We build auxiliaries for injection moulding and sell them through dealers, who install and service them.
We need a take-out robot that reaches in from above, for presses of 100 to 200 t running three-plate moulds; we expect to sell 400 a year.

1. It takes mouldings and runner from their two separate mould gaps in each shot. Mouldings total 3.5 kg, with their centre up to 40 mm beyond the face they are held by. The runner weighs 0.3 kg.
2. The flat mouldings lie in up to four rows, over a field 300 mm high and 80 mm wide.
3. Pick points lie up to 350 mm below the press's adaptor plate. Measured from the plate's centre along the opening direction, the runner is up to 550 mm out and the mouldings up to 750 mm.
4. Whatever enters the mouldings' gap is at most 160 mm thick in the opening direction.
5. It is in and out of the mould within 3 s.
6. It drops the runner, then lays the mouldings flat up to 1.7 m to the side of the mould's centre. The full cycle takes at most 8 s.
7. It crosses a guard 100 mm higher than the adaptor plate.
8. It bolts to that plate's four M16 threads, 264 by 56 mm apart.
9. In all positions it stays within 3.0 m along the travel, 1.6 m along the press and 1.9 m above the plate. It weighs at most 350 kg.
10. Supply is 230 V single phase, 16 A, at most 2.8 kW, and air at 5 bar. The press interface is EUROMAP 67.
11. The press must not close on the robot, even if its controller fails. A missing row or runner must be reported.
12. After a power failure nothing may sink into the mould, and work resumes without homing.
13. Dealers install it assembled, with a crane and hand tools. Motors and rolling bearings must be catalogue items.

---

**What the brief means in loads**

The tool weighs about 1.7 kg, so the wrist carries 5.2 kg. I estimate 13 kg for the loaded main arm, 6 kg for the runner arm, and 100 kg for everything that travels sideways. All three are to be weighed. A loaded arm is limited to 1 g.

**Design decisions**

1. **Two gaps, three seconds: two arms.** One arm with both grippers would have to dive twice. My timing for two arms is 0.7 s down, 0.4 s in, 0.2 s grip, 0.4 s back and 0.7 s up, or 2.4 s. A second dive and rise adds 1.4 s and breaks the limit. Both arms therefore share one crosswise "kick" beam and its two rails. They can't pass each other, and the controller keeps them apart.

2. **Depth without a telescope.** Single-stage arms, 1,045 and 1,095 mm long, move 700 and 750 mm. At the top the taller one stands about 1,640 mm above the foot, inside the 1.9 m. A telescopic arm would be lower but needs a second rail and belt. The rail is screwed to the moving arm and its blocks stay on the carriage, so no fixed rail hangs in the mould's space.

3. **A beam held at one end.** The platen offers one small foot, yet parts land 1.7 m away. A cast iron pedestal spreads from its 310 mm foot to a seat about 1.2 m long, half the beam's length. The beam is a closed steel box, 120 by 150 by 8 mm. With 100 kg 0.85 m beyond the pedestal, it bends FL³/3EI = 981 × 850³ / (3 × 210,000 × 12.9 million) = 0.07 mm. The same section in aluminium would bend and twist three times as much, and this beam never moves, so its weight does little harm.

4. **A kick beam that travels.** Here weight counts. The aluminium extrusion, 60 by 187 mm with three cells, weighs 6,000 mm² × 1.088 m × 2.7 g/cm³ = 18 kg; in steel it would be 51 kg. Both kick motors sit at its root and drive endless belts behind it, so the arm carriages don't carry them. The main carriage reaches its belt over the beam, the runner carriage under it.

5. **Overhang on narrow rails.** With both arms out, the overhang is about 0.4 kN m. Over the traverse rails' 78 mm spacing that is 5.1 kN a rail. The arms hang nearer to one of its two blocks, but even a single size-25 block is rated 26.5 kN.

6. **Moving 100 kg.** The traverse motor rides on the carriage and pulls itself along an open belt that lies between the rails. Two rollers wrap the belt 180° round the pulley. An endless belt would need a return run; a rack's open teeth would need regular greasing. A smooth 1.7 m move in 1.42 s peaks at 1.9 m/s and 4.2 m/s², so it needs 420 N plus friction.

| Axis | Motor, ratio, pulley | Rated / peak force | Top speed | Need |
|---|---|---|---|---|
| Traverse | 750 W, 5:1, 40 teeth | 340 / 1,000 N | 2.0 m/s | 420 N peak |
| Kicks | 400 W, 5:1, 24 teeth | 300 / 900 N | 1.2 m/s | 26 kg × 6.2 m/s² = 160 N |
| Main lift | 750 W, 3:1, 30 teeth | 270 / 800 N | 2.5 m/s | 128 N held, 255 N at 1 g |
| Runner lift | 400 W, 3:1, 30 teeth | 140 / 420 N | 2.5 m/s | 59 N held, 118 N at 1 g |

   All five gearboxes have the same output face, so one seat design serves every motor plate.

7. **Running past the end.** At 2 m/s the carriage holds ½ × 100 × 2² = 200 J, and the motor may add 1,000 N × 0.03 m = 30 J. A 264 J shock absorber at each end takes this, starting 2 mm beyond the range. It suffices up to (264 − 30) / 2 = 117 kg; if the weighing shows more, a larger one is needed. Kicks and lifts meet urethane buffers.

8. **A wrist inside 160 mm.** The air cylinder is 95 mm long. Laid crosswise behind the pivot, with the cup lips 70 mm in front, it would already take 165 mm. It therefore lies along the arm and turns a pinion of 20 mm pitch radius through a rack. From cup lips to rearmost tube the wrist is about 144 mm thick. The 40 mm bore gives 628 N × 20 mm = 12.6 N m at 5 bar, taken as 10 N m after losses. Holding the tool upright while rising at 1 g needs about 9 N m.

9. **Holding and proving the shot.** Twelve 30 mm cups in four rows hold 12 × 24 N × 0.5 friction = 144 N in shear; 3.5 kg rising at 1 g needs 69 N. Each row has its own ejector and vacuum switch. Two toothed jaws grip the runner, closed by a 16 mm piston. A sensor sees a jaw's lever only when the jaws shut empty.

10. **Keeping the press open.** "Mould area free" runs through force-guided relays, not the controller. It needs both arms up, or the carriage on the outside cam, which starts 700 mm from the mould's centre. An arm counts as up from 163 mm of lift, where the tool hangs 113 mm above the plate; a switch that acted from 58 mm, where the tool just clears the platen, would let it cross 92 mm too low for the guard. This frees the press about 0.1 s later, still within the 2.4 s. Everywhere but at the mould, the same relays take the traverse's torque away while an arm is lower. Both lifts have spring-applied brakes: the main one holds 3.2 N m × 3 / 23.9 mm = 400 N against 128 N. Absolute encoders keep every position without power.

11. **Lines through five axes.** Five energy chains carry them: one on the traverse, two behind the kick beam and one on each arm. Each motor has a single hybrid cable. Valves, ejectors and an I/O board ride on the carriage, so one air hose and one signal cable serve them. Tubes run down inside the main arm.

**Making 400 a year**

- Pedestal: sand cast on its side, with 1.2° draft, walls of about 10 mm and windows that support the cores. Foot and top are faced, and the washers' seats inside are back spot-faced by hand; open recesses let a spanner reach the foot screws.
- Traverse beam: sawn hollow section with welded pads. The rail seats are ground after stress relief, because welding moves them.
- Kick beam and arms: 6063 extrusions. Both arms use one 60 by 30 mm shape, 8 mm thick under the rail for its threads. The kick beam's two rail seats are routed in one set-up.
- Carriage plate, saddles and drive plates: milled 6061. The guide cheek, lift drive plate, tow arm and belt block each fit both arm carriages.
- Covers, trays and control box: laser-cut, bent steel. The two end caps are moulded ABS, with snap legs or screw bosses formed in.
- Rack, pinion, shaft and jaws: C45 steel. The gripper body is anodised, since the piston slides in it.
- Bought: geared servos, guides, belts, chains, and the pneumatics and electrics apart from the gripper and the two I/O boards.

**Assembly and service**

1. Bolt and dowel the beam to the pedestal; fit rails, blocks, belt, stops and chain trays.
2. Build the carriage plate with its drive and the kick beam on a bench, and tension the kick belts there. Set it on the guide blocks' risers, tension the traverse belt, fit valves, ejectors and I/O board, and close the traverse chain.
3. Add both arm carriages.
4. Fit the main arm, tension its belt with the jack screw, and add wrist, tool, cover and chain. Do the same with the runner arm and its gripper.
5. Fit the kick duct with its chains, lay the lines, fit the housing and the control box, connect the box, and test brakes and interlocks. Then, with traverse and kicks at zero, take the spacers from under the four transport screws and turn these in.
6. At the customer's, lift by three M10 hoist threads (both traverse stops and the kick beam) tighten four M16 screws and put the spacers back under the transport screws.

**Check against the brief**

1. Payloads: drives suffice by calculation, and so do the cups in shear; how they bear the mouldings' overhang is to be tested. The wrist has only about 1 N m in hand, so wrist and runner grip are to be tested.
2. Field: met in size; the tool is 336 by 92 mm. Its cup rows lie 40, 144 and 40 mm apart, so mouldings at other spacings need a tool plate with other holes.
3. Reach: met, for 350 mm down and 550 and 750 mm out. Depth is 397 mm at the tool's middle and 395 mm at the jaw tips; outward reach is 622 mm for the runner and 852 mm for the mouldings. At the brief's two points the arms are 165 mm apart; their buffers touch at 154 mm.
4. Thickness: met, 144 mm of the 160 mm allowed.
5. In and out: 2.4 s calculated, to be tested.
6. Travel: met, 1.9 m where 1.7 m is asked. Cycle: 2.4 s in the mould, 2 × 1.42 s across and 2.0 s to tip, lay down and return to the start height make 7.2 s, to be tested.
7. Guard: met; the tool's lower end rises to 135 mm, 35 mm above the guard.
8. Foot: met; its four 17.5 mm holes for M16 lie 264 by 56 mm apart.
9. Space: met, about 2.7 m by 1.42 m by 1.64 m, within 3.0 by 1.6 by 1.9 m. Mass: about 280 kg estimated against 350 kg, to be weighed.
10. Supply and interface signals: provided; the press cable's EUROMAP plug isn't drawn. Motor ratings of 2,700 W plus 74 W of 24 V loads make 2.77 kW before losses. At most three servo axes move at once, rated 1,550 W together, which with the 24 V loads makes 1.62 kW before losses; draw to be metered. Valves and ejectors are specified for 5 bar.
11. Interlock and missing-part signals: provided, to be tested.
12. Power failure: met for the arms, whose brakes hold three times the load; encoders need no homing. Not met for held parts, which the present valves may drop; whether they stay gripped without power is to be tested once the valves are changed.
13. Catalogue items: met; the geared servos, the 6000 and 6801 bearings and the profile guides are all bought. Installation: hoist threads and reachable foot screws are provided, to be tested. Traverse and kicks have no brakes, and a strap that slipped would let the carriage roll and tip the load. Four M8 screws therefore lock them for the lift: two reach through the apron into the traverse beam, and one through each tow arm into the kick beam. These last bridge a gap of 14 mm; even with the kick beam on end, 26 kg × 9.81 × 14 mm = 3.6 N m bends one to 134 N/mm², a fifth of what an 8.8 screw bears. At work the screws stand on 28 mm spacers, clear of both beams.

**Weak spots**

- The slim main arm is soft in the kick direction. Fully down and loaded, kicking back 140 mm in 0.4 s, 8 kg × 4.3 m/s² = 35 N at 1.0 m bends the bare profile 1.6 mm (I = 108,000 mm⁴). The steel rail helps; settling time must be tested.
- If an arm sinks in mid-travel, the relays cut the traverse's torque and only its shorted motor brakes the carriage. At 1.9 m/s it could still knock the guard onto someone; the stopping distance has to be worked out with the brake asked for below, and stopping in time is to be tested. The mould cam also leaves a failed controller 110 mm in which to set off with an arm down. The peak 1,000 N on 100 kg then makes √(2 × 10 m/s² × 0.11 m) = 1.5 m/s before the relays act, with the same danger; this stop is to be worked out and tested too.
- If air fails, an upright tool tips down, the cups let go and the jaws open. A power failure may also release the parts, since the ejectors' and the gripper's valves lose their signals. Valves that hold wrist, cups and jaws without signal or supply, and can be vented by hand for service, must replace them. Their types, their room under the housing and their outputs on the I/O board have to be worked out; how long they hold is to be tested.
- The wrist's air cushion must be set with the full payload on.
- The traverse has no holding brake. While an arm is down outside, only friction and the shorted motor keep the carriage in place. Its motor must get a spring-applied brake that the same relays close. Like the main lift's, this adds 50 mm of length, so the carriage plate's window must grow and the cables that pass close behind the motor must be moved.

To the buyer: the model that follows doesn't yet have the holding valves or the traverse brake. They hold up its release, and must also pass their holding and stopping tests first.

design.py (build123d, millimetres) builds the pieces and their assembly, and ends with product, the parts list, where each made piece names the folder of its shop programs. Its other words: bodies: what moves as one, the first standing still; joins: how the copies of a body hold; joints: a tree, each at 0 in the pose drawn; stops: copies that meet at the end of a range; loops: pins that close a linkage; couples: gears, screws, belts and cables; springs: their two ends; cables: drawn only; order: each copy with the way it comes from, and how far; show: about six seconds of the product at work; stands: false if it is held, hung or bolted down; mounted: what a wall, door or bench holds; part_of: the larger machine; yearly: how many are made in a year; spec: the ratings, loads, sizes and flows of such a product; drives: what moves each axis; tools: tool points with their payload; tolerances: datums, sizes and fits that matter, by piece. Part 1 of 5:

FILE: design.py
"""Top-entry take-out robot for an injection moulding machine: five servo axes, an air wrist and a runner gripper."""
import math
from contextlib import contextmanager
from functools import cache
from typing import NamedTuple

from build123d import *


O, X, Y, Z = Vector(0, 0, 0), Vector(1, 0, 0), Vector(0, 1, 0), Vector(0, 0, 1)
ADD, CUT, KEEP = Mode.ADD, Mode.SUBTRACT, Mode.INTERSECT
FOOT = (Align.CENTER, Align.CENTER, Align.MIN)


class Screws(NamedTuple):
    """A screw pattern. Its spots lie on the tapped face; the heads bear grip further along way."""
    d: float
    length: float
    grip: float
    way: Vector
    spots: list
    head: str = "Cap"

    def hand(self, side):
        """The pattern mirrored in y, if side is -1."""
        return self._replace(way=Vector(self.way.X, side * self.way.Y, self.way.Z), spots=[(x, side * y, z) for x, y, z in self.spots])

    def at(self, height):
        return [Vector(spot) + self.way * height for spot in self.spots]


def grid(xs, ys, zs):
    return [(x, y, z) for x in xs for y in ys for z in zs]


def pair(middle, half):
    return [middle - half, middle + half]


Guide = NamedTuple("Guide", [(n, float) for n in "size rail_w rail_h waist d grip sink height gap width length steel along across thread".split()])
Chain = NamedTuple("Chain", [("name", str), *[(n, float) for n in "pitch height width bend hole grams".split()]])
Servo = NamedTuple("Servo", [("name", str), *[(n, float) for n in "watts torque ratio frame bell stator brake teeth".split()]])
Arm = NamedTuple("Arm", [(n, object) for n in "name side face length kick lift servo cover loop kick_links kick_pin kick_tow chain links fixed moving".split()])

# ---------------------------------------------------------------- standard sizes
PITCH = {3: 0.5, 4: 0.7, 5: 0.8, 6: 1, 8: 1.25, 10: 1.5, 12: 1, 16: 2, 18: 1, 24: 1.5}  # M12, M18 and M24 are fine threads here
CORE = {3: 2.5, 4: 3.3, 5: 4.2, 6: 5, 8: 6.8, 10: 8.5, 12: 11, 18: 17, 24: 22.5}
CLEAR = {2.9: 3.4, 3: 3.4, 4: 4.5, 5: 5.5, 6: 6.6, 8: 9, 16: 17.5}
COUNTERBORE = {4: 8, 5: 10, 6: 11, 8: 15}
WASHERS = {5: (5.3, 10, 1), 6: (6.4, 12, 1.6), 8: (8.4, 16, 1.6), 16: (17, 30, 3)}
CAP_HEAD = {3: (5.5, 2.5), 4: (7, 3), 5: (8.5, 4), 6: (10, 5), 8: (13, 6)}  # diameter, key
HEXAGON_HEAD = {16: (24, 10)}  # flats, height
BUTTON_HEAD = {3: (5.7, 1.65, 2), 4: (7.6, 2.2, 2.5), 6: (10.5, 3.3, 4)}  # diameter, height, key
BEARINGS = {6000: (10, 15.1, 26, 8), 6801: (12, 14.9, 21, 5)}  # bore, inner ring, outside, width
SEAT_FIT, DOWEL_FIT, IRON_FIT = 0.01, 0.03, 0.02  # interference of bearing rings, of dowels, and of dowels in cast iron and steel
ROLLER_FIT = 0.018  # N7 seats for the idlers' outer rings, which turn under the belt's load; their bearings have C3 play
GUIDE_25 = Guide(25, 23, 22, 16.6, 6, 13, 11, 40, 5.5, 48, 84, 58, 35, 35, 8)
GUIDE_20 = Guide(20, 20, 17.5, 14.6, 5, 9, 9.5, 30, 4.6, 44, 77.5, 50.5, 36, 32, 6)
GUIDE_15 = Guide(15, 15, 15, 11, 4, 9.7, 7.5, 28, 4.3, 34, 61.4, 39.4, 26, 26, 5)
RAIL_PITCH, RAIL_SCREW_L = 60, {4: 16, 5: 20, 6: 25}
BELT_W, BELT_PITCH, BELT_BACK, BELT_LAND, BELT_TOOTH = 25, 5, 1.17, 0.57, 1.94  # HTD 5M; back and land from the pitch line
BELT_T = BELT_BACK + BELT_LAND
ELBOWS = {4: (5, 0.8, 4, 8, 4, 10.5, 12, 18.5), 6: (9.73, 0.907, 6, 13, 5, 12.8, 14, 21)}  # thread, pitch, length, hexagon, its height, body, axis, reach

# ---------------------------------------------------------------- frames of the links
BASE = Z * 50  # middle of the pedestal's foot; the tool hangs 50 below it
DECK_Z = 485
DECK = BASE + Z * DECK_Z  # top of the traverse carriage, in the plane of the arms
ARM_DROP = 135  # lower end of the arm profiles below the deck
TRAVERSE = (0, 1900)

# ---------------------------------------------------------------- end stops
OVERRUN, STOP_GAP = 2, 2  # from the end of a range to the traverse's shock absorber, and to a kick's or a lift's buffer
ABSORBER_L, ABSORBER_STROKE, ABSORBER_HEAD = 100, 30, 10
ABSORBER_REACH = ABSORBER_STROKE + 2  # of its head, from the riser
BUFFER_D, BUFFER_L, BUFFER_STUD = 20, 25, 10  # between the arm carriages
END_BUFFER_D, END_BUFFER_L, TWIN = 25, 45, 32  # at the ends of kicks and lifts; the main lift has two side by side, TWIN apart
BUFFER_BLOCK, BUFFER_AXIS, STOP_DOG = (48, 26, 24), 14.5, (40, 18, 28)  # length, width and height; the buffers' axis above the base
BUFFER_ROWS = {"Buffer block": [0], "Twin buffer block": pair(0, TWIN / 2)}
BUFFER_BLOCK_SCREWS = Screws(6, 16, 5.5, -Z, [(14, 8, 0), (-14, -8, 0)])
STOP_DOG_SCREWS = Screws(6, 20, 12, Z, grid(pair(0, 11), [0], [0]))
TWIN_DOG_L, TWIN_DOG_SCREWS = 50, STOP_DOG_SCREWS._replace(spots=grid(pair(0, 16), [0], [0]))
STOP_REACH = BUFFER_BLOCK[0] / 2 + END_BUFFER_L + STOP_GAP  # from a buffer block's middle to the dog, at the end of the range

# ---------------------------------------------------------------- drives, with z along the output shaft from the gearbox's face
TRAVERSE_SERVO = Servo("Traverse", 750, 2.39, 5, 80, 22, 91, 0, 40)
KICK_SERVO = Servo("Kick", 400, 1.27, 5, 60, 22, 53, 0, 24)
MAIN_SERVO = Servo("Main lift", 750, 2.39, 3, 80, 34, 94, 50, 30)
RUNNER_SERVO = Servo("Runner lift", 400, 1.27, 3, 60, 22, 53, 35, 30)
GEARBOX_D, GEARBOX_ROUND, GEARBOX_L, PILOT_D, SHAFT_D, ENCODER_L, PLUG_L = 70, 47, 78, 52, 16, 25, 30
COLLAR_R, ROTOR_SHAFT_D, KEY_L = 11, 14, 25
MOUNT_T, BELT_Z, PULLEY_W = 10, 31, 31
PULLEY_Z = pair(BELT_Z, PULLEY_W / 2)
GEARBOX_SCREWS = Screws(5, 16, MOUNT_T, Z, [tuple((X * 31).rotate(Axis.Z, a)) for a in (45, 135, 225, 315)])
PULLEY_SCREW = Screws(5, 12, 4, Z, [(0, 0, PULLEY_Z[1] - 1)])
IDLER_R, IDLER_Z, IDLER_BEARINGS, CIRCLIP_Z, IDLER_STUD = 25, pair(BELT_Z, 15), (18, 36), 44.05, 14.5
IDLER_SPREAD = {TRAVERSE_SERVO.teeth: 58, MAIN_SERVO.teeth: 40}  # along the belt, from a pulley with these teeth to each of its rollers
CIRCLIP_R, CIRCLIP_W, IDLER_PIN_R, IDLER_PIN_END = 4.8, 1.1, 4.995, IDLER_Z[1] + 0.5
IDLER_SEAT = [(IDLER_PIN_R - 0.5, IDLER_PIN_END), (IDLER_PIN_R, IDLER_PIN_END - 0.5), (IDLER_PIN_R, IDLER_BEARINGS[0]), (6.75, IDLER_BEARINGS[0]), (6.75, IDLER_Z[0] - 1)]
ROLLER_BORE, ROLLER_Z, ROLLER_FLANGE = 22, pair(BELT_Z, BELT_W / 2 + 1), 1.5
ANCHOR_L, ANCHOR_H, CLAMP_L, CLAMP_T = 46, 13, 40, 3
PITCH_LINE = ANCHOR_H + BELT_LAND  # of a clamped belt, above the rail's seat
CLAMPED_TEETH, LANDS = [BELT_PITCH * (k + 0.5) for k in range(-4, 4)], (14.5, 21.5)  # a clamp seats on a land at each side of its belt
CLAMP_SCREWS = Screws(4, 12, CLAMP_T, Z, grid(pair(0, 13), pair(0, sum(LANDS) / 2), [ANCHOR_H + BELT_T]))
JACK_Z, JACK_DEPTH, TAKE_UP = 6.5, 16, 4  # height and thread of the jack screws, and how far they move a belt either way

# ---------------------------------------------------------------- energy chains
LARGE_CHAIN = Chain("Large", 55, 50, 80, 5, 0, 58)
MEDIUM_CHAIN = Chain("Medium", 35, 34, 56, 6, 22, 22)
SMALL_CHAIN = Chain("Small", 27, 25, 40, 7, 14, 12)
SLEEVE_L, SLEEVE_WALL = 24, 5  # end piece of a chain
BRACKET_X, BRACKET_T, BRACKET_Z, CABLE_HOLE = 42, 2, (-128, -8), (4, -103)  # upright chains; heights from the end pin
TRAVERSE_LANE, TRAVERSE_LINKS = 200, 23
TRAVERSE_PINS = [(1075, 250.5), (125, 459.5)]  # x and z of the fixed and the moving end
KICK_LANE, KICK_RUNS = -214, (216, 351)

# ---------------------------------------------------------------- pedestal and traverse beam, from BASE
BEAM_X, BEAM_HALF, BEAM_Z, BEAM_WALL, BEAM_R = (-342, 2082), 60, (240, 390), 8, 12
BEAM_MID = sum(BEAM_Z) / 2
END_T, PAD_T = 8, 7.5
SEAT_Z = BEAM_Z[1] + PAD_T
CAST_DRAFT, CAST_WALL, FOOT_T, FLANGE_Z = 1.2, 10, 19, 223
PEDESTAL = [(-155, -12), (155, -12), (155, 74, 25), (945, 180, 40), (969, 252), (-243, 252), (-155, 100, 120)]
PEDESTAL_FLANGE = [(-230, 225), (962, 225), (972, 256), (-248, 256)]
PEDESTAL_HOLLOW = [(-98, FOOT_T, 8), (98, FOOT_T, 8), (98, 77, 12), (905, 185, 8), (905, FLANGE_Z, 8), (-98, FLANGE_Z, 8)]
PEDESTAL_RECESSES = [(-290, -108, FOOT_T, FLANGE_Z), (108, 215, FOOT_T, 67), (915, 1020, 150, FLANGE_Z)]  # tail, toe and nose: x and z
PEDESTAL_WINDOWS = [(-70, 70, -40, 30), (-70, 200, 212, 280), (310, 430, 212, 280), (530, 650, 212, 280), (750, 860, 212, 280),
                    (-150, -115, 212, 280), (115, 149, 50, 95), (240, 280, 70, 115), (460, 500, 95, 145), (680, 720, 125, 175)]
FOOT_SCREWS = Screws(16, 45, FOOT_T + WASHERS[16][2], Z, grid(pair(0, 132), pair(0, 28), [0]), "Hexagon")  # into the adaptor plate of the press's fixed platen
BEAM_SCREWS = Screws(8, 30, BEAM_Z[0] - FLANGE_Z + WASHERS[8][2], -Z, grid([-205, -172, 260, 480, 700, 945], pair(0, 30), BEAM_Z[:1]))
BEAM_DOWELS = Screws(10, 24, 16, Z, grid([-190, 935], [0], BEAM_Z[:1]))
PAD_X, FRONT_PAD, REAR_PAD = (-339, 2078), (-60, -10), (28, 68)
TRAVERSE_RAILS, TRAVERSE_RAIL_X, TRAVERSE_RAIL_L = (-24, 54), -293, 2320
TRAVERSE_BELT_Y = sum(TRAVERSE_RAILS) / 2
RAIL_PINS = Screws(4, 8, 4, Z, grid(range(-213, 2000, 240), [TRAVERSE_RAILS[0] - GUIDE_25.rail_w / 2 - 2], [SEAT_Z]))  # the front rail's datum edge
TRAVERSE_ANCHORS = (TRAVERSE_RAIL_X - ANCHOR_L / 2, 2055)  # the first anchor butts on the rails' ends
TRAVERSE_ANCHOR_SCREWS = Screws(5, 30, ANCHOR_H + WASHERS[5][2], Z, grid(pair(0, 11), pair(0, 32), [0]))
TRAVERSE_JACKS = Screws(5, 20, BEAM_X[1] + END_T - TRAVERSE_ANCHORS[1] - ANCHOR_L / 2, X, grid([ANCHOR_L / 2], pair(0, 22), [JACK_Z]))
GUARD_X, GUARD_Y, GUARD_H = (-335, 2055), (-60, -50), 18
GUARD_SCREWS = Screws(5, 25, GUARD_H, Z, grid(range(-284, 2020, 100), [sum(GUARD_Y) / 2], [SEAT_Z]))
CAP_WALL, CAP_DRAFT, CAP_RIM, CAP_BULGE = 2.5, 1.5, 6, 20
CAP_LEG_Z, CAP_LEG_W, CAP_BARB, CAP_RAMP = 58, 16, 0.9, 0.3
CAP_TABS, CAP_TAB_W, CAP_TAB_L = pair(0, 30), 14, 6
STOP_L, ABSORBER_AT, HOIST_THREAD = 50, (97, 383), 10
STOP_SECTION = [(BEAM_HALF, 333), (107, 333), (107, 408), (82, 408), (82, 388), (BEAM_HALF, 388)]  # the guide blocks pass over its step
STOP_SCREWS = Screws(8, 40, 32, Y, grid(pair(0, 14), [BEAM_HALF], [347, 370]))
ZONES = {"Mould": (-40, 110, 350), "Outside": (700, 1940, 322)}  # where on the traverse an arm may go down, and the height of that cam
CAM_H, CAM_W, CAM_SCREW_END = 12, 16, 20
SWITCH_L, SWITCH_GAP = 55, 2
POST_L, POST_HEX, POST_STUD = 90, 16, 12
TRAY_L, TRAY_Y, TRAY_Z, TRAY_T, TRAY_MIDDLES = 1128, (150, 250), 222, 3, (230, 1360)
TRAY_SCREWS = Screws(6, 12, TRAY_T, Y, grid([-450, 0, 450], TRAY_Y[:1], [274]))
REGULATOR_AT = (-170, BEAM_HALF, 320)
REGULATOR_SCREWS = Screws(5, 12, 4, Y, grid(pair(0, 32), [0], [22]))

# ---------------------------------------------------------------- control box, from BASE
BOX_X, BOX_Y, BOX_Z, BOX_T, BOX_LIP = (-530, BEAM_X[0] - END_T), (-20, 400), (240, 640), 1.5, 22
BACKPLATE_T = 6
PANEL_X = BOX_X[1] - BOX_T - BACKPLATE_T
BOX_SCREWS = Screws(8, 16, BOX_T + BACKPLATE_T, -X, grid(BOX_X[1:], [10, 130], [278, 372]))
LID_SCREWS = [Screws(4, 6, BOX_T, -X, grid([BOX_X[0] + BOX_T], [BOX_Y[0] + 14, BOX_Y[1] - 14], [280, 600]), "Button"),
              Screws(4, 6, BOX_T, Z, grid([BOX_X[1] - 14], [60, 320], [BOX_Z[1] - BOX_T]), "Button"),
              Screws(4, 6, BOX_T, -Z, grid([BOX_X[1] - 14], [60, 320], [BOX_Z[0] + BOX_T]), "Button")]
FAN_AT, FILTER_SIDE, FILTER_T = (-440, BOX_Y[0], 364), 106, 8
FAN_SCREWS = Screws(4, 35, 29.5, Z, grid(pair(0, 41.25), pair(0, 41.25), [-25 - BOX_T]))
ENTRY_Z, ENTRY = 285, (80, 18)
MAINS_AT, PRESS_AT, PENDANT_AT = grid([-470], BOX_Y[1:], [290, 335, 380])
SWITCH_AT, SWITCH_SIDE = Vector(-420, BOX_Y[1], 345), 40
# Earth lugs lie under screws of their own, on spots that are masked before coating
LUG_T, LUG_MOUTH = 0.8, (17, 0, 2.5)
FRAME_LUG, BOX_LUG, COVER_LUG = Plane((PANEL_X, 60, 266), Y, -X), Plane((-470, BOX_Y[1] - BOX_T, 460), -Z, -Y), Plane((BOX_X[0] + BOX_T, 300, 290), Z, X)
EARTH_BOLT = Screws(4, 8, LUG_T + BOX_T, -Z, [Z * LUG_T], "Button")
# Units on the backplate: width, height, depth, z, and the y of each
UNITS = {"Servo drive 750 W": (65, 140, 130, 530, [36, 109]), "Servo drive 400 W": (42, 140, 130, 530, [170, 270, 320]),
         "Motion controller": (42, 140, 130, 530, [220]), "Braking resistor": (24, 140, 60, 530, [364]),
         "Mains filter": (50, 60, 45, 405, [48]), "Circuit breaker": (36, 60, 70, 405, [100]), "Contactor": (45, 60, 80, 405, [165]),
         "Safety relay": (23, 60, 90, 405, [202]), "Zone relays": (23, 60, 90, 405, [228]),
         "Interface relays": (76, 60, 55, 405, [281]), "Terminal row": (56, 60, 45, 405, [350])}
SUPPLY_AT, SUPPLY = (PANEL_X, 315, 314), (129, 97, 30)
SUPPLY_SCREWS = Screws(3, 8, BACKPLATE_T - 1, X, grid([PANEL_X], pair(SUPPLY_AT[1], 52.5), pair(SUPPLY_AT[2], 38.5)), "Countersunk")
BOARD, STANDOFF_H, SOCKET_H = (120, 76, 1.6), 10, 7
BOARD_HOLES = grid(pair(0, 55), pair(0, 33), [0])
SOCKETS = {"bus": (38, 31), "ejectors": (-30, 31), "valves": (2, 31), **{k: (-42 + 12 * k, -32) for k in range(8)}}
BOX_BOARD = Plane((PANEL_X, 85, 325), -Y, -X)

# ---------------------------------------------------------------- traverse carriage, from DECK
DECK_X, DECK_Y, DECK_T = (-255, 74), (-65, 434.5), 20
DECK_WINDOWS = [(-107, -17, -36, 312), (-85, 5, 274, 350), (-8, 12, 127, 153)]  # room to draw pulley and motor, cables, vacuum tubes
RISERS, RISER_W, LEG_Y, LEG_Z = (-218, 49), 50, (80, 114), -120
RISER_Z = SEAT_Z + GUIDE_25.height - DECK_Z
RISER_SCREWS = Screws(8, 25, 11, Z, grid([0], [*TRAVERSE_RAILS, 101], [-DECK_T]))
STOPS = [x + end + way * (RISER_W / 2 + ABSORBER_REACH + OVERRUN + STOP_L / 2) for x, end, way in zip(RISERS, TRAVERSE, (-1, 1))]
SWITCH_BRACKET_SCREWS = Screws(5, 16, 6, Y, grid(pair(0, 12), LEG_Y[1:], [-76]))
ZONE_SWITCHES = Screws(12, 0, 0, Y, [(0, LEG_Y[1] + SWITCH_BRACKET_SCREWS.grip, z - DECK_Z) for *_, z in ZONES.values()])  # their threads in the bracket
APRON_T, APRON_H = 20, 135
APRON_SCREWS = Screws(6, 25, 13, -Y, grid(RISERS, DECK_Y[:1], [-34]) + grid([-190, 0], DECK_Y[:1], [-10]))
LOCK_SPACER = (8.4, 14, 28)  # bore, outside, length; without it, a transport screw reaches into the beam behind and locks the slide at zero
APRON_LOCKS = Screws(8, 40, LOCK_SPACER[2], -Y, grid([-190, -110], [DECK_Y[0] - APRON_T], [-120]))
TRAVERSE_DRIVE = Plane((-62, TRAVERSE_BELT_Y + BELT_Z, -26), X, -Y)
TRAVERSE_DROP = DECK_Z + TRAVERSE_DRIVE.origin.Z - SEAT_Z - PITCH_LINE
HANGER_T = 16
HANGER_Y = TRAVERSE_DRIVE.origin.Y - MOUNT_T
HANGER_SCREWS = Screws(8, 25, 11, Z, grid(pair(TRAVERSE_DRIVE.origin.X, 55), [HANGER_Y + HANGER_T / 2], [-DECK_T]))
PULLEY_GUARD_SCREWS = Screws(4, 10, 2, Z, grid([0], [0, 100], [0]), "Button")
HOUSING_X, HOUSING_Y, HOUSING_T, HOUSING_R = (-256.5, 20), (128, 436), 1.5, 8.5
HOUSING_H, HOUSING_KNEE, HOUSING_EAVE, HOUSING_ROLL, HOUSING_SKIRT = 222, 281, 94, 150, -18
HOUSING_NOTCH, NOTCH_LINES, NOTCH_Z = (222, 258, -10, 26, 5), [(233, 5), (246, 8)], 17  # way for the ejectors' cable and hose
HOUSING_SCREWS = [Screws(4, 10, HOUSING_T, Y, grid([-230, -120, -10], DECK_Y[1:], [-9]), "Button"),
                  Screws(4, 10, HOUSING_T, -X, grid(DECK_X[:1], [160, 300], [-9]), "Button")]
EJECTOR_W, EJECTOR_X, EJECTOR_H, EJECTOR_PORT = 47, (27, 70), 48, (80, -11, 13)
EJECTORS = [1 + EJECTOR_W * k for k in range(4)]
EJECTOR_SCREWS = Screws(4, 30, 22, Z, grid([33], pair(0, 15), [0]))
VALVES_AT, VALVES = (-40, 395, 0), (90, 50, 55)
VALVE_SCREWS = Screws(4, 12, 4, Z, grid(pair(0, 50), [0], [0]))
DECK_BOARD, DECK_TERMINALS = Plane((-180, 375, 0)), Plane((-165, 285, 0), Y, Z)
TOW_PLATE_SCREWS = Screws(6, 16, 4, Z, grid([50], pair(TRAVERSE_LANE, 18), [0]))

# ---------------------------------------------------------------- kick beam, from DECK
KICK_X, KICK_Y, KICK_H = (-165, -105), (-968, 120), 187
KICK_MID = sum(KICK_X) / 2
KICK_WALL, KICK_CELLS = 12, [(14, 62), (70, 117), (125, 173)]
KICK_GROOVES = [(53, 63), (95, 99), (112, 116), (154, 164)]
KICK_RAILS, KICK_RAIL_Y, KICK_RAIL_L = (35, 177), -960, 940
KICK_SEATS, KICK_LEDGE = [pair(z, GUIDE_20.rail_w / 2) for z in KICK_RAILS], 3  # each rail lies on a milled ledge
KICK_HOIST = (KICK_MID, -800, KICK_H)  # thread for a hoist ring
KICK_SCREWS = Screws(8, 25, 11, -Z, grid(pair(KICK_MID, 10), [-45, 68, 103], [0]))
KICK_DOWELS = Screws(6, 28, DECK_T, Z, grid([KICK_MID], [-20, 85], [0]))
NAME_PLATE_Y, NAME_PLATE_Z = (-949, -783), (68, 151)
NAME_PLATE_SCREWS = Screws(4, 10, 1.5, X, grid(KICK_X[1:], [-912, -827], [105.5]), "Button")
TIP_OUTLINE = [(-218, 0, 6), (-88, 0, 6), (-88, KICK_H, 6), (-184, KICK_H, 6)]
TIP_T, TIP_CAP_H = 4, 13
TIP_SCREWS = Screws(6, 16, TIP_T, -Y, grid(pair(KICK_MID, 8), KICK_Y[:1], [9, KICK_H - 9]))
TIP_CAP_SCREWS = Screws(2.9, 13, TIP_T, Y, [(x, KICK_Y[0] - TIP_T, z) for x, z in [(-97, 58), (-97, 145), (-203, 12), (-186, 100)]], "Tapping")
KICK_PLATE_T, KICK_MOTOR_Y, KICK_IDLER_Y = 15, 195, -920
KICK_FACE = KICK_X[0] - KICK_PLATE_T + MOUNT_T
KICK_BELT_X = KICK_FACE - BELT_Z
KICK_PLATE_SCREWS = Screws(8, 25, KICK_PLATE_T, -X, grid(KICK_X[:1], [58, 102], pair(KICK_H / 2, 15)))
VACUUM_WAY = (139.5, KICK_H / 2)  # y and z where the vacuum tubes cross the housing
TENSIONER_L, TENSIONER_H = 86, 30  # origin: the idler's axis on the beam's back
TENSIONER_SCREWS = Screws(6, 30, KICK_PLATE_T + WASHERS[6][2], -X, grid([0], pair(0, 32), [6]))
TENSIONER_JACK = Screws(5, 20, KICK_IDLER_Y - TENSIONER_L / 2 - KICK_Y[0] + TIP_T, -Y, [(-KICK_PLATE_T / 2, -TENSIONER_L / 2, -7)])
DUCT_X, DUCT_Y, DUCT_Z, DUCT_T = (-257, -186), (-900, 118), (10, 198.5), 2
DUCT_SCREWS = Screws(6, 12, DUCT_T, -X, grid([KICK_X[0] - POST_L], [-820, -360, 0], [KICK_H / 2]))
TRUNKING_X, TRUNKING_Y, TRUNKING_Z, TRUNKING_T = (DUCT_X[0] + DUCT_T, -230), (-330, 0), (104, 184), 1.5
TRUNKING_SCREWS = Screws(4, 8, DUCT_T + TRUNKING_T, -X, grid([TRUNKING_X[0] + TRUNKING_T], [-300, -30], [146]), "Button")

# ---------------------------------------------------------------- arm carriages, from the arm's rail face at deck height; y as on the runner's side
MAIN = Arm("Main", -1, -480, 1045, (-320, 100), (-515, 185), MAIN_SERVO, (4, 370), 141.5, 15, -622, 59, MEDIUM_CHAIN, 20, (92, 143), (-40.5, 385))
RUNNER = Arm("Runner", 1, -185, 1095, (-420, 0), (-565, 185), RUNNER_SERVO, (6, 350), 45.5, 14, -256, 160, SMALL_CHAIN, 25, (122, 155), (-2, 443))
SADDLE_X, SADDLE_Y, SADDLE_Z, SADDLE_STEP = (KICK_X[1] + GUIDE_20.height, -63), (-52, 143.5), (7, 330), (16, 272)
SADDLE_T = SADDLE_X[1] - SADDLE_X[0]
KICK_BLOCKS, LIFT_BLOCKS = (-13, 101), (150, 282)
LIFT_RAIL_X, LIFT_BELT_X = 19, -17
LIFT_AT = (LIFT_BELT_X - BELT_Z, 80, 277)
LIFT_DROP = LIFT_AT[1] - PITCH_LINE
LIFT_PLATE_T = LIFT_AT[0] + MOUNT_T - SADDLE_X[1]
LIFT_PLATE_SCREWS = Screws(6, 30, LIFT_PLATE_T - 6.5, X, grid(SADDLE_X[1:], [55, 115], pair(LIFT_AT[2], 44)))
CHEEK_X, CHEEK_Y, CHEEK_Z, CHEEK_STEP = 38, (GUIDE_15.height, 44), (64, 316), (0, 215)
CHEEK_MID = sum(CHEEK_Y) / 2
CHEEK_SCREWS = Screws(6, 20, 5.5, -X, grid(SADDLE_X[1:], [CHEEK_MID], [80, 130, 201]))
CHEEK_DOWELS = Screws(6, 16, 8, X, grid(SADDLE_X[1:], [CHEEK_MID], [100, 184]))
COVER_T, COVER_R, COVER_EDGE, LID_EDGE, COVER_NOTCH = 1.5, 8.5, 8, 26, (90, 94, 162)
COVER_SCREWS = [Screws(4, 8, COVER_T, Y, grid([sum(SADDLE_X) / 2], SADDLE_Y[1:], [90, 275]), "Button"),
                Screws(4, 10, COVER_T, X, grid([CHEEK_X], [CHEEK_MID], [78, 240]), "Button")]
TOW_Y, TOW_W, TOW_T, TOW_GAP, GRIP_T, GRIP_L = sum(KICK_BLOCKS) / 2, 70, 14, 14, 6, 32
TOWER_X, TOWER_H = (DUCT_X[1] + 4, KICK_X[0] - 2), 12  # the part of the belt block that passes between duct and beam
TOW_SCREWS = Screws(6, 20, 5.5, X, grid(SADDLE_X[:1], pair(0, TOW_W / 2 - 8), [-TOW_T / 2]))  # origin: the tow arm's inner face
TOW_LOCK = APRON_LOCKS._replace(way=-Z, spots=[(KICK_MID, -20, -TOW_T)])
TOWER_SCREWS = Screws(6, 35, 23, Z, grid([sum(TOWER_X) / 2], pair(0, TOW_W / 2 - 8), [0]))
BELT_BLOCK_H = RUNNER.loop - KICK_SERVO.teeth * BELT_PITCH / math.tau - BELT_BACK + TOW_GAP
GRIP_SCREWS = Screws(4, 16, BELT_T + GRIP_T, Z, grid(pair(KICK_BELT_X, sum(LANDS) / 2), pair(0, 10), [BELT_BLOCK_H]))
SHELF_T, SHELF_W = 6, 28
SHELF_SCREWS = Screws(5, 16, SHELF_T, -X, grid(SADDLE_X[:1], [0], [290, 304]))
SHELF_BACK = MEDIUM_CHAIN.height / 2 + 1 + SLEEVE_L / 2  # from the kick chain's moving pin
ARM_SWITCH, SADDLE_BUFFER_Z, KICK_BUFFER_Y = (-15, 248), 105, 79

# ---------------------------------------------------------------- arms, from the rail face at the profile's lower end
ARM_HALF, ARM_D, ARM_CELL = 30, 30, (22, -26, -8)  # the cell: half width, y from and to
CELL_MID = sum(ARM_CELL[1:]) / 2
LIFT_RAIL_Z, LIFT_RAIL_SHORT, ANCHOR_ENDS, ARM_CAP_T = 51, 110, (26, 29), 5
ARM_ANCHOR_SCREWS = Screws(5, 20, ANCHOR_H + WASHERS[5][2], Z, grid(pair(0, 11), [27], [0]))
ANCHOR_DOWEL = Screws(6, 12, 6, Z, [(0, 8, 0)])  # the arm hangs on it, under the belt's lower end
FLAG, FLAG_Z = (40, 14, 3), 180  # the arm-up switch sees it from a lift of 163, where the tool clears the guard, to beyond the stop
FLAG_SCREWS = Screws(4, 10, FLAG[2], Z, grid(pair(0, 12), [0], [0]), "Countersunk")
ARM_END_SCREWS = Screws(4, 12, ARM_CAP_T, Z, grid(pair(0, 26), [CELL_MID], [0]), "Button")
TUBES_IN, TUBES_OUT, RUNNER_WAY = (300, 380), (45, 125), 430  # heights of the ways into and out of the profiles
SLOT_COVER_SCREWS = Screws(3, 8, 1.5, X, grid([ARM_HALF], [5], [104, 120]), "Button")

# ---------------------------------------------------------------- wrist and tool, from the main arm's origin, y as in the product
ADAPTOR_T, CYLINDER_SIDE, CYLINDER_L, CYLINDER_Y, CYLINDER_PORT = 12, 54.5, 95, 42, 8.2
WRIST_TOP, PIVOT, WRIST_R = -ADAPTOR_T - CYLINDER_L, Vector(0, 18, -200), 25
WRIST_HALF, WRIST_BACK = CYLINDER_SIDE / 2, CYLINDER_Y + CYLINDER_SIDE / 2
SPIGOT_SCREWS = Screws(6, 16, ARM_D + ARM_CELL[1], Y, grid([0], [-ARM_CELL[1]], [10, 26]), "Button")
CYLINDER_SCREWS = Screws(5, 110, 100, Z, grid(pair(0, 19), pair(CYLINDER_Y, 19), [WRIST_TOP]))  # ISO 21287, bore 40
MODULE, TEETH, GEAR_W, BACKLASH, HUB_D, HUB_END = 2, 20, 16, 0.12, 20, 17
RACK_D, RACK_L, RACK_FLAT, RACK_STUD, WRIST_SHAFT_D = 16, 98, 37, 12, 12
RACK_R, RACK_LINE = RACK_D / 2 - 0.025, PIVOT.Y + MODULE * TEETH / 2 - CYLINDER_Y
PINION_ROOM, PINION_ROOM_Y = (*pair(0, HUB_END + 0.5), PIVOT.Z - 45, PIVOT.Z + 26, 8), CYLINDER_Y - 1
FLIP_STROKE = math.pi * MODULE * TEETH / 4
RACK_TOP = WRIST_TOP - 7 - FLIP_STROKE
RACK_GAPS = [PIVOT.Z - RACK_TOP - math.pi * MODULE * k for k in range(-2, 7)]
FORK, FORK_WEB, FORK_Z, FORK_R = (WRIST_HALF + 1, WRIST_HALF + 9), (-34, -26), (-42, 70), 12  # from the pivot
PIN_X = (-sum(FORK) / 2, 12.5, sum(FORK) / 2)
WRIST_SHAFT_R, WRIST_EYE, SHAFT_HEAD = (WRIST_SHAFT_D - 0.01) / 2, WRIST_SHAFT_D + 0.02, (16, 8)  # the shaft slides through bearings and eyes
VACUUM_PORTS, VACUUM_Y, VACUUM_TILT = [-127 - 15 * k for k in range(4)], 57.5, 55
WRIST_STOP, WRIST_DAMPER = (Vector(x, PIVOT.Y - WRIST_R, sum(VACUUM_PORTS[:2]) / 2) for x in pair(0, 15))
STOP_SCREW_L, DAMPER_L, DAMPER_THREAD, WRIST_GAP = 12, 40, 24, -FORK_WEB[1] - WRIST_R
TOOL_HALF, TOOL_H, TOOL_T, TOOL_MID = 46, 336, 6, -32  # from the pivot
TOOL_FACE = FORK_WEB[0] - TOOL_T
TOOL_SCREWS = Screws(6, 12, TOOL_T, -Y, grid(pair(0, 26), FORK_WEB[:1], [TOOL_MID, 60]), "Button")
CUP_ROWS = [(112, 1), (72, -1), (-72, 1), (-112, -1)]  # from the tool's middle, and the side on which the nest lies
CUPS, CUP_L, LEDGE, NEST = (-31, 0, 31), 16, (12, 14), (56, 18)  # ledge and nest: reach from the row, thickness
GALLERY_Z = 5.5
HOLDER_SCREWS = Screws(4, 16, 11, Z, grid(pair(0, 33), [34], [0]))

# ---------------------------------------------------------------- runner gripper, from the middle of the cell under the foot plate
STEM_HEX, STEM_L, STEM_STUD, STEM_PLUG, STEM_PORT, SEAL_T = 22, 39.5, 12, 11, -19, 1.5
GRIPPER_TOP, GRIPPER_L, GRIPPER_HALF = -STEM_L - SEAL_T, 107, (12, 13)
BORE, BORE_DEPTH, PISTON_H, PISTON_ROD, GRIP_STROKE = 16, 46, 9, 8, 14
PLUG_THREAD, PLUG_CORE, LEAD_IN, LEAD_IN_ANGLE = 11, 12.5, 0.45, 30  # the O-ring passes the thread freely, and a cone leads it into the bore
PISTON_TOP = -STEM_L - STEM_PLUG
SPRING_WIRE, SPRING_D, SPRING_FREE = 1, 15, 51
SPRING_L = PISTON_TOP - PISTON_H - GRIPPER_TOP + BORE_DEPTH
JAW_PIVOT, JAW_L, JAW_OPEN, JAW_HALF, TONGUE = (8, -141), 34, 14, 5.6, 1.5
JAW_REACH, JAW_PAD, JAW_VEE = JAW_PIVOT[0] - 0.2, 10, 1.8  # a vee along y holds the sprue
JAW_GROOVES, JAW_TOOTH = [2.1 * k for k in range(-2, 3)], 0.9  # grooves across the vee leave teeth on its edges
DRIVE_PIN_Z, SLOT_TOP = JAW_PIVOT[1] + 34, -95
PISTON_END, PISTON_UNDER, TONGUE_TOP = DRIVE_PIN_Z - 4, PISTON_TOP - PISTON_H, DRIVE_PIN_Z + 18
PISTON_R, ROD_R, RING_R, RING_W, RING_Z = BORE / 2 - 0.04, PISTON_ROD / 2 - 0.025, 6.3, 2.65, PISTON_TOP - 5.5
PISTON_PROFILE = [(ROD_R - 0.5, PISTON_END), (ROD_R, PISTON_END + 0.5), (ROD_R, PISTON_UNDER), (PISTON_R - 0.5, PISTON_UNDER), (PISTON_R, PISTON_UNDER + 0.5)]
LEAD_AT, LEAD_HOLE = Vector(16, -4, 0), 6  # way for the sensor's lead
SENSOR_SCREWS = Screws(3, 12, 7, X, grid(GRIPPER_HALF[:1], pair(0, 9.4), [-128]))


# ================================================================ features
def plane(axis, at):
    """The sketch plane across an axis: (y, z) across x, (x, z) across y, (x, y) across z."""
    return {"x": Plane.YZ.offset(at), "y": Plane.XZ.offset(-at), "z": Plane.XY.offset(at)}[axis]


def rectangle(u0, u1, v0, v1, r=0):
    return [(u0, v0, r), (u1, v0, r), (u1, v1, r), (u0, v1, r)]


def outline(on, corners):
    """A closed sketch; a third number rounds that corner."""
    with BuildSketch(on) as sketch:
        Polygon(*[c[:2] for c in corners], align=None)
        for u, v, r in [c for c in corners if c[2:] and c[2]]:
            fillet(sketch.vertices().sort_by_distance((u, v, 0))[0], r)
    return sketch.sketch


def inset(corners, by):
    """An anticlockwise outline, drawn in all round."""
    points = [Vector(c[:2]) for c in corners]
    ways = [(b - a).normalized() for a, b in zip(points, points[1:] + points[:1])]
    moved = [p + Z.cross(u + v) * (by / (1 + u.dot(v))) for p, u, v in zip(points, ways[-1:] + ways, ways)]
    return [(p.X, p.Y, *c[2:]) for p, c in zip(moved, corners)]


def prism(axis, start, end, corners, mode=ADD):
    extrude(outline(plane(axis, min(start, end)), corners), abs(end - start), dir={"x": X, "y": Y, "z": Z}[axis], mode=mode)


def block(x0, x1, y0, y1, z0, z1, mode=ADD):
    with Locations(((x0 + x1) / 2, (y0 + y1) / 2, (z0 + z1) / 2)):
        Box(abs(x1 - x0), abs(y1 - y0), abs(z1 - z0), mode=mode)


def strip(axis, start, end, path, t):
    """Bent sheet of thickness t, left of a path (right of it if t is negative); a third number is a bend's inside radius."""
    ways = [(Vector(b[:2]) - Vector(a[:2])).normalized() for a, b in zip(path, path[1:])]
    near, far = [], []
    for (u, v, *r), before, after in zip(path, ways[:1] + ways, ways + ways[-1:]):
        shift = Z.cross(before + after) * (t / (1 + before.dot(after)))
        outside = before.cross(after).Z * t > 0
        near.append((u, v, *[q + abs(t) * outside for q in r]))
        far.append((u + shift.X, v + shift.Y, *[q + abs(t) * (not outside) for q in r]))
    prism(axis, start, end, near + far[::-1])


def turned(profile, mode=ADD):
    """A profile of (radius, z), revolved about z."""
    revolve(outline(Plane.XZ, profile), Axis.Z, mode=mode)


def boss(spots, way, d, length, mode=ADD):
    with Locations(*[Plane(Vector(spot), z_dir=way) for spot in spots]):
        Cylinder(d / 2, length, align=FOOT, mode=mode)


def hexagon(flats, z0, z1, mode=ADD):
    with BuildSketch(plane("z", z0)) as sketch:
        RegularPolygon(flats / 2, 6, major_radius=False)
    extrude(sketch.sketch, z1 - z0, mode=mode)


def slot(spots, way, along, length, width, depth, mode=CUT):
    with BuildSketch(*[Plane(Vector(spot), along, way) for spot in spots]) as sketch:
        SlotOverall(length, width)
    extrude(sketch.sketch, depth, dir=way, mode=mode)


def hole(spots, way, d, depth, tool="drill"):
    """Holes along way, as a drill, a flat drill, a tap, a reamer, a boring head or a countersink leaves them."""
    with Locations(*[Plane(Vector(spot), z_dir=way) for spot in spots]):
        if tool == "sink":
            Cone(d / 2, d / 2 - depth, depth, align=FOOT, mode=CUT)
        else:
            Cylinder(d / 2, depth, align=FOOT, mode=CUT)
        if tool == "drill":
            with Locations((0, 0, depth)):
                Cone(d / 2, 0, 0.3 * d, align=FOOT, mode=CUT)


def tap(spots, way, d, depth):
    hole(spots, way, CORE[d], depth + 2 * PITCH[d])
    hole(spots, way, d, depth, "tap")


def ream(spots, way, d, depth):
    hole(spots, way, round(d) - (0.2 if d < 13 else 0.25), depth)
    hole(spots, way, d, depth, "ream")
    hole(spots, way, round(d) + 0.8, 0.8, "sink")


def tapped(screws, wall=None):
    """The tapped holes of a pattern: blind, or through a wall."""
    pitch = PITCH[screws.d]
    tap(screws.spots, -screws.way, screws.d, math.ceil(wall + 2 * pitch if wall else screws.length - screws.grip + 2 * pitch))


def cleared(screws, top=None, bottom=0):
    """The clearance holes of a pattern in a piece that lies from bottom to top above the tapped face; heads below the top are counterbored."""
    top = top or screws.grip
    hole(screws.at(top), -screws.way, CLEAR[screws.d], top - bottom + 0.5)
    if top > screws.grip:
        hole(screws.at(top), -screws.way, COUNTERBORE[screws.d], top - screws.grip, "flat")


def countersunk(screws, top):
    mouth = round(2.24 * screws.d + 0.05, 1) + 2 * (top - screws.grip)
    hole(screws.at(top), -screws.way, CLEAR[screws.d], top + 0.5)
    hole(screws.at(top), -screws.way, mouth, (mouth - screws.d) / 2, "sink")


def pierced(screws, top=None, play=0.5):
    """The laser-cut clearance holes of a pattern."""
    top = top or screws.grip
    boss(screws.at(top), -screws.way, CLEAR[screws.d] + play, top, CUT)


def dowelled(dowels, side, fit=-DOWEL_FIT, beyond=0.5):
    """Reamed holes in the piece below (side -1) or above (side 1) the dowels' spots."""
    ream(dowels.spots, dowels.way * side, dowels.d + fit, (dowels.grip if side < 0 else dowels.length - dowels.grip) + beyond)


def moved(screws, *frames):
    """A pattern carried to one or more parallel frames."""
    frames = [f if isinstance(f, Plane) else Plane(Vector(f)) for f in frames]
    return screws._replace(way=frames[0].from_local_coords(screws.way) - frames[0].origin,
                           spots=[tuple(f.from_local_coords(spot)) for f in frames for spot in screws.spots])


def rail_screws(guide, length, first):
    return Screws(guide.d, RAIL_SCREW_L[guide.d], guide.grip, Z, grid(range(first, length - 9, RAIL_PITCH), [0], [0]))


def block_screws(guide, length, grip):
    return Screws(guide.d, length, grip, Z, grid(pair(0, guide.along / 2), pair(0, guide.across / 2), [guide.height]))


def sleeve_screws(chain, end, face, length, grip):
    """Screws into a chain's end piece (end: -1 if it lies before its pin along x, 1 if beyond), from the face that looks along face."""
    middle = end * (chain.height / 2 + 1 + SLEEVE_L / 2)
    if face.Z:
        return Screws(4, length, grip, face, grid([middle], pair(0, chain.width / 4), [face.Z * (chain.height + 1) / 2]), "Button")
    return Screws(4, length, grip, face, grid(pair(middle, 6), [face.Y * (chain.width + 1) / 2], [0]), "Button")


def pitch_radius(teeth):
    return teeth * BELT_PITCH / math.tau


def idler_spots(teeth, drop):
    """The two idlers that wrap a belt round a pulley which stands drop above it."""
    return grid(pair(0, IDLER_SPREAD[teeth]), [BELT_BACK + IDLER_R - drop], [MOUNT_T])


def belt_wrap(teeth, drop):
    """The angle over which the belt lies on that pulley, and its free length from there to each idler."""
    x, y, _ = idler_spots(teeth, drop)[1]
    across = pitch_radius(teeth) + BELT_BACK + IDLER_R
    free = math.sqrt(x ** 2 + y ** 2 - across ** 2)
    return 180 - 2 * math.degrees(math.atan2(y, x) + math.atan2(free, across)), free


def gearbox_seat(frame, recess):
    """Recess, pilot bore and screw holes for a gearbox whose face lies on frame."""
    boss([frame.origin], -frame.z_dir, GEARBOX_D + 1, recess, CUT)
    boss([frame.origin], frame.z_dir, PILOT_D - 0.4, MOUNT_T, CUT)
    hole([frame.origin], frame.z_dir, PILOT_D + 0.02, MOUNT_T + 0.5, "bore")
    hole([frame.origin], frame.z_dir, PILOT_D + 1, 0.8, "sink")
    screws = moved(GEARBOX_SCREWS, frame)
    hole(screws.spots, screws.way, CLEAR[screws.d], MOUNT_T + 0.5)


def stud(d, root, tip):
    """The profile of a threaded stud, from its shoulder at root to its tip, with relief and chamfer."""
    way, core = math.copysign(1, tip - root), d / 2 - 0.75 * PITCH[d]
    return [(core, root), (core, root + 2.5 * way), (d / 2, root + 2.5 * way), (d / 2, tip - way), (d / 2 - 1, tip), (0, tip)]


# ================================================================ where rails, anchors, chains and drives lie
RAILS = {"Traverse": (GUIDE_25, TRAVERSE_RAIL_L, 20), "Kick": (GUIDE_20, KICK_RAIL_L, 30),  # guide, length, first hole
         **{f"{arm.name} lift": (GUIDE_15, arm.length - LIFT_RAIL_SHORT, 15) for arm in (MAIN, RUNNER)}}
TRAVERSE_RAIL_FRAMES = [Plane((TRAVERSE_RAIL_X, y, SEAT_Z)) for y in TRAVERSE_RAILS]
TRAVERSE_ANCHOR_FRAMES = [Plane((x, TRAVERSE_BELT_Y, SEAT_Z)) for x in TRAVERSE_ANCHORS]
FRAME_EARTH = moved(Screws(4, 16, LUG_T + BOX_SCREWS.grip, Z, [Z * -BOX_SCREWS.grip]), FRAME_LUG)
PAD_SCREWS = [moved(rail_screws(*RAILS["Traverse"]), *TRAVERSE_RAIL_FRAMES), moved(TRAVERSE_ANCHOR_SCREWS, *TRAVERSE_ANCHOR_FRAMES)]  # these go on into the beam
TRAVERSE_CHAIN_ENDS = [Plane((x, TRAVERSE_LANE, z)) for x, z in TRAVERSE_PINS]
TRAY_CHAIN_SCREWS = moved(sleeve_screws(LARGE_CHAIN, -1, -Z, 8, TRAY_T), TRAVERSE_CHAIN_ENDS[0])
TOW_CHAIN_SCREWS = moved(sleeve_screws(LARGE_CHAIN, -1, Z, 8, TOW_PLATE_SCREWS.grip), TRAVERSE_CHAIN_ENDS[1].origin - Z * DECK_Z)
RISER_BLOCK_SCREWS = moved(block_screws(GUIDE_25, 20, 13), *grid([0], TRAVERSE_RAILS, [SEAT_Z - DECK_Z]))
KICK_RAIL_FRAMES = [Plane((KICK_X[1], KICK_RAIL_Y, z), Y, X) for z in KICK_RAILS]
KICK_STOPS = [Plane((KICK_X[1], arm.face + end + arm.side * (KICK_BUFFER_Y + STOP_REACH + STOP_DOG[1] / 2), KICK_H / 2), Z, X)
              for arm, end in ((MAIN, MAIN.kick[0]), (RUNNER, RUNNER.kick[1]))]
SADDLE_BLOCK_SCREWS = moved(block_screws(GUIDE_20, 12, 6.5), *[Plane(spot, Y, X) for spot in grid(KICK_X[1:], KICK_BLOCKS, KICK_RAILS)])
CHEEK_BLOCK_SCREWS = moved(block_screws(GUIDE_15, 20, CHEEK_Y[1] - CHEEK_Y[0]), *[Plane((LIFT_RAIL_X, 0, z), Z, Y) for z in LIFT_BLOCKS])


def kick_drive(arm):
    return Plane((KICK_FACE, KICK_MOTOR_Y, arm.loop), -Z, -X)


def lift_drive(arm):
    return Plane((LIFT_AT[0], arm.side * LIFT_AT[1], LIFT_AT[2]), Z * -arm.side, X)


def lift_rail(arm):
    return Plane((LIFT_RAIL_X, 0, LIFT_RAIL_Z), Z, Y * arm.side)


def arm_anchors(arm):
    return [Plane((LIFT_BELT_X, 0, z), Z * arm.side, Y * arm.side) for z in (ANCHOR_ENDS[0], arm.length - ANCHOR_ENDS[1])]


def arm_side(arm, z):
    """A frame on the side of an arm that looks at its saddle."""
    return Plane((-ARM_HALF, arm.side * ARM_SWITCH[0], z), Z, -X)


def arm_flag(arm):
    return arm_side(arm, FLAG_Z + FLAG[0] / 2)


def arm_stops(arm):
    """An arm's two dogs: the piece, its frames and its screws."""
    piece, long, screws = ("Twin stop dog", TWIN_DOG_L, TWIN_DOG_SCREWS) if arm is MAIN else ("Stop dog", STOP_DOG[0], STOP_DOG_SCREWS)
    return piece, [arm_side(arm, ARM_SWITCH[1] + ARM_DROP - end + way * (STOP_REACH + long / 2)) for end, way in zip(arm.lift, (1, -1))], screws


def buffer_blocks(arm):
    """The lift's block on the saddle's front, and the kick's on its back."""
    return (Plane((SADDLE_X[1], arm.side * (ARM_SWITCH[0] - TWIN / 2 * (arm is MAIN)), ARM_SWITCH[1]), Z, X),
            Plane((SADDLE_X[0], arm.side * KICK_BUFFER_Y, KICK_H / 2), Y * arm.side, -X))


def cam_screws(zone):
    start, end, z = ZONES[zone]
    first, last = RISERS[1] + start + CAM_SCREW_END, RISERS[1] + end - CAM_SCREW_END
    return Screws(4, 20, CAM_H, Y, grid(range(first, last + 1, min(last - first, 240)), [BEAM_HALF], [z]), "Countersunk")


def tow_frame(arm):
    """The main carriage reaches its belt over the beam, the runner carriage under it."""
    return Plane((0, arm.side * TOW_Y, KICK_H / 2 - arm.side * (KICK_H / 2 + TOW_GAP)), X, Z * arm.side)


def duct_chain_screws(arm):
    return moved(sleeve_screws(MEDIUM_CHAIN, -1, -Z, 6, DUCT_T), Plane((KICK_LANE, arm.kick_pin, KICK_RUNS[0]), Y * arm.side, Z))


def fixed_bracket(arm):
    return Vector(BRACKET_X, arm.side * arm.fixed[0], arm.fixed[1])


def moving_bracket(arm):
    return Vector(BRACKET_X, arm.side * arm.moving[0], arm.moving[1] + ARM_DROP)


def bracket_pin(chain):
    """The end pin of an upright chain, from its bracket's origin."""
    return X * (BRACKET_T + (chain.width + 1) / 2)


def bracket_screws(chain):
    """Screws into an upright chain's end: those from behind also hold the bracket."""
    frame = Plane(bracket_pin(chain), Z, Y)
    faces = (Y, -Z) if chain is SMALL_CHAIN else (Y,)
    return [moved(sleeve_screws(chain, -1, -Y, 10, 6), frame), *[moved(sleeve_screws(chain, -1, face, 6, BRACKET_T), frame) for face in faces]]


def carrier_screws(arm):
    return Screws(4, 12, 5, X, grid([ARM_HALF - BRACKET_X], [-arm.chain.height / 2 - 9], [-20, -70]))


def unit_screws(height):
    return Screws(4, 8, 2.5, Z, grid([0], pair(0, height / 2 + 5), [0]))


SHELF_CHAIN_SCREWS = moved(sleeve_screws(MEDIUM_CHAIN, -1, -Z, 10, SHELF_T), Plane((KICK_LANE, SHELF_BACK, KICK_RUNS[1]), Y, Z))
DECK_TERMINAL_SCREWS = moved(unit_screws(UNITS["Terminal row"][1]), DECK_TERMINALS)
UNIT_FRAMES = {name: [Plane((PANEL_X, y, z), -Y, -X) for y in ys] for name, (*_, z, ys) in UNITS.items()}

# ================================================================ made pieces
PIECES = {}
ALUMINIUM, EXTRUSION, SOFT_ALUMINIUM = "aluminium 6061-T6", "aluminium 6063-T6", "aluminium 5052-H32"
STEEL, STRONG_STEEL, SHEET, SHAFT_STEEL = "mild steel S235", "structural steel S355", "steel DC01", "steel C45"
PAINT, PLASTIC, BRIGHT, BLACK, ZINC = "#cdd0d6 paint", "#cdd0d6 plastic", "aluminium", "black paint", "zinc steel"
BLACK_ANODISED = "black anodised"


def thread(male, d, start, end, pitch=None):
    return {"male": male, "d": d, "pitch": pitch or PITCH[d], "from": list(start), "to": list(end)}


def tapped_threads(screws, depth):
    return [thread(False, screws.d, a, b) for a, b in zip(screws.at(0), screws.at(-depth))]


def made(name, material, finish, **more):
    PIECES[name] = {"folder": name.lower().replace(" ", "_"), "material": material, "finish": finish, **more}
    return cache


def bought(name, title, material=None, finish=None, grams=None, **more):
    PIECES[name] = {"bought": title, **{k: v for k, v in dict(material=material, finish=finish, grams=grams).items() if v}, **more}
    return cache

# ---------------------------------------------------------------- pedestal and traverse beam
def drafted(corners, half, mode=ADD):
    """A cast body, widest at the parting plane y = 0."""
    side = inset(corners, half * math.tan(math.radians(CAST_DRAFT)))
    loft([outline(plane("y", y), c) for y, c in ((-half, side), (0, corners), (half, side))], ruled=True, mode=mode)


def pedestal_body():
    with BuildPart() as body:
        drafted(PEDESTAL, BEAM_HALF)
        sides = body.faces().filter_by(Axis.Y)
        fillet([e for e in sides.edges() if -5 < e.center().Z < BEAM_Z[0]], 5)
        drafted(PEDESTAL_FLANGE, BEAM_HALF + 2)
    return body.part


def pedestal_cores():
    """The hollow with its windows, and the three recesses in which the screws are reached."""
    with BuildPart() as cores:
        for room in (PEDESTAL_HOLLOW, *[rectangle(*recess, 6) for recess in PEDESTAL_RECESSES]):
            prism("y", *pair(0, BEAM_HALF - CAST_WALL), room)
        fillet(cores.faces().filter_by(Axis.Y).edges(), 4)
        for window in PEDESTAL_WINDOWS:
            drafted(rectangle(*window), 44)
    return cores.part


@made("Pedestal", "cast iron", PAINT)
def make_pedestal():
    with BuildPart() as pedestal:
        add(pedestal_body())
        add(pedestal_cores(), mode=CUT)
        split(bisect_by=Plane.XY)
        split(bisect_by=plane("z", BEAM_Z[0]), keep=Keep.BOTTOM)
        hole(FOOT_SCREWS.spots, Z, CLEAR[16], 22)
        hole(BEAM_SCREWS.spots, -Z, CLEAR[BEAM_SCREWS.d], 20)
        dowelled(BEAM_DOWELS, -1, -IRON_FIT, beyond=2.5)
    return pedestal.part


@made("Traverse beam", STEEL, PAINT)
def make_traverse_beam():
    with BuildPart() as beam:
        prism("x", *BEAM_X, rectangle(-BEAM_HALF, BEAM_HALF, *BEAM_Z, BEAM_R))
        prism("x", *BEAM_X, inset(rectangle(-BEAM_HALF, BEAM_HALF, *BEAM_Z, BEAM_R - BEAM_WALL), BEAM_WALL), CUT)
        dowelled(BEAM_DOWELS, 1, -IRON_FIT, beyond=1)
        for screws in (BEAM_SCREWS, moved(STOP_SCREWS, *[X * x for x in STOPS]), *map(cam_screws, ZONES), moved(REGULATOR_SCREWS, REGULATOR_AT)):
            tapped(screws, BEAM_WALL)
        for screws in PAD_SCREWS:
            tapped(screws)
        tap(moved(TRAY_SCREWS, *[X * x for x in TRAY_MIDDLES]).at(-POST_L), -Y, 8, POST_STUD)
        hole([(x, -BEAM_HALF, DECK_Z + z) for x, _, z in APRON_LOCKS.spots], Y, CLEAR[APRON_LOCKS.d], BEAM_WALL + 1)
    return beam.part


def rail_pad(span, pins=None):
    """A strip that is welded on the beam, then ground and drilled as a rail's seat."""
    with BuildPart() as pad:
        block(*PAD_X, *span, BEAM_Z[1], SEAT_Z)
        if pins:
            dowelled(pins, -1, -IRON_FIT, beyond=1)
        for screws in (*PAD_SCREWS, GUARD_SCREWS):
            if spots := [spot for spot in screws.spots if span[0] < spot[1] < span[1]]:
                tapped(screws._replace(spots=spots), PAD_T + 4)
    return pad.part


@made("Front rail pad", STEEL, "#4a4d52 paint")
def make_front_rail_pad():
    return rail_pad(FRONT_PAD, RAIL_PINS)


@made("Rear rail pad", STEEL, "#4a4d52 paint")
def make_rear_rail_pad():
    return rail_pad(REAR_PAD)


@made("Box end plate", STEEL, PAINT)
def make_box_end_plate():
    with BuildPart() as plate:
        prism("x", BOX_X[1], BEAM_X[0], rectangle(-BEAM_HALF, TRAY_Y[0], *BEAM_Z, BEAM_R))
        for screws in (BOX_SCREWS, FRAME_EARTH):
            tapped(screws, END_T)
    return plate.part


@made("Far end plate", STEEL, PAINT)
def make_far_end_plate():
    (low, high), (left, right), lug = BEAM_Z, pair(TRAVERSE_BELT_Y, 30), SEAT_Z + 20
    with BuildPart() as plate:
        prism("x", BEAM_X[1], BEAM_X[1] + END_T, [(-BEAM_HALF, low, BEAM_R), (BEAM_HALF, low, BEAM_R), (BEAM_HALF, high, BEAM_R), (right, high, 2),
                                                   (right, lug, 5), (left, lug, 5), (left, high, 4), (-BEAM_HALF, high, BEAM_R)])
        cleared(moved(TRAVERSE_JACKS, TRAVERSE_ANCHOR_FRAMES[1]))
        for side in (-1, 1):
            block(BEAM_X[1], BEAM_X[1] + END_T, *pair(0, CAP_LEG_W / 2 + 0.4), *pair(BEAM_MID + side * (CAP_LEG_Z - 5), 5), CUT)
        for y in CAP_TABS:
            block(BEAM_X[1], BEAM_X[1] + END_T, *pair(y, 4), *pair(BEAM_MID, CAP_TAB_W / 2 + 0.15), CUT)
    return plate.part


def beam_cap_form(wall=0):
    """The end cap's outside, or the room inside its wall."""
    x, lean = BEAM_X[1] + END_T, math.tan(math.radians(CAP_DRAFT))
    rise = CAP_BULGE - CAP_RIM
    radius = (BEAM_HALF ** 2 + rise ** 2) / (2 * rise)
    with BuildPart() as form:
        loft([outline(plane("x", x + h), inset(rectangle(-BEAM_HALF, BEAM_HALF, *BEAM_Z, BEAM_R - wall), wall + h * lean)) for h in (0, 25)], ruled=True)
        boss([(x + CAP_BULGE - radius, 0, BEAM_Z[0] - 5)], Z, 2 * (radius - wall), 160, KEEP)
        fillet([e for e in form.edges() if e.bounding_box().min.X > x + 1 and (abs(e.center().Y) > 1 or abs(e.center().Z - BEAM_MID) > 1)], 4 - wall)
    return form.part
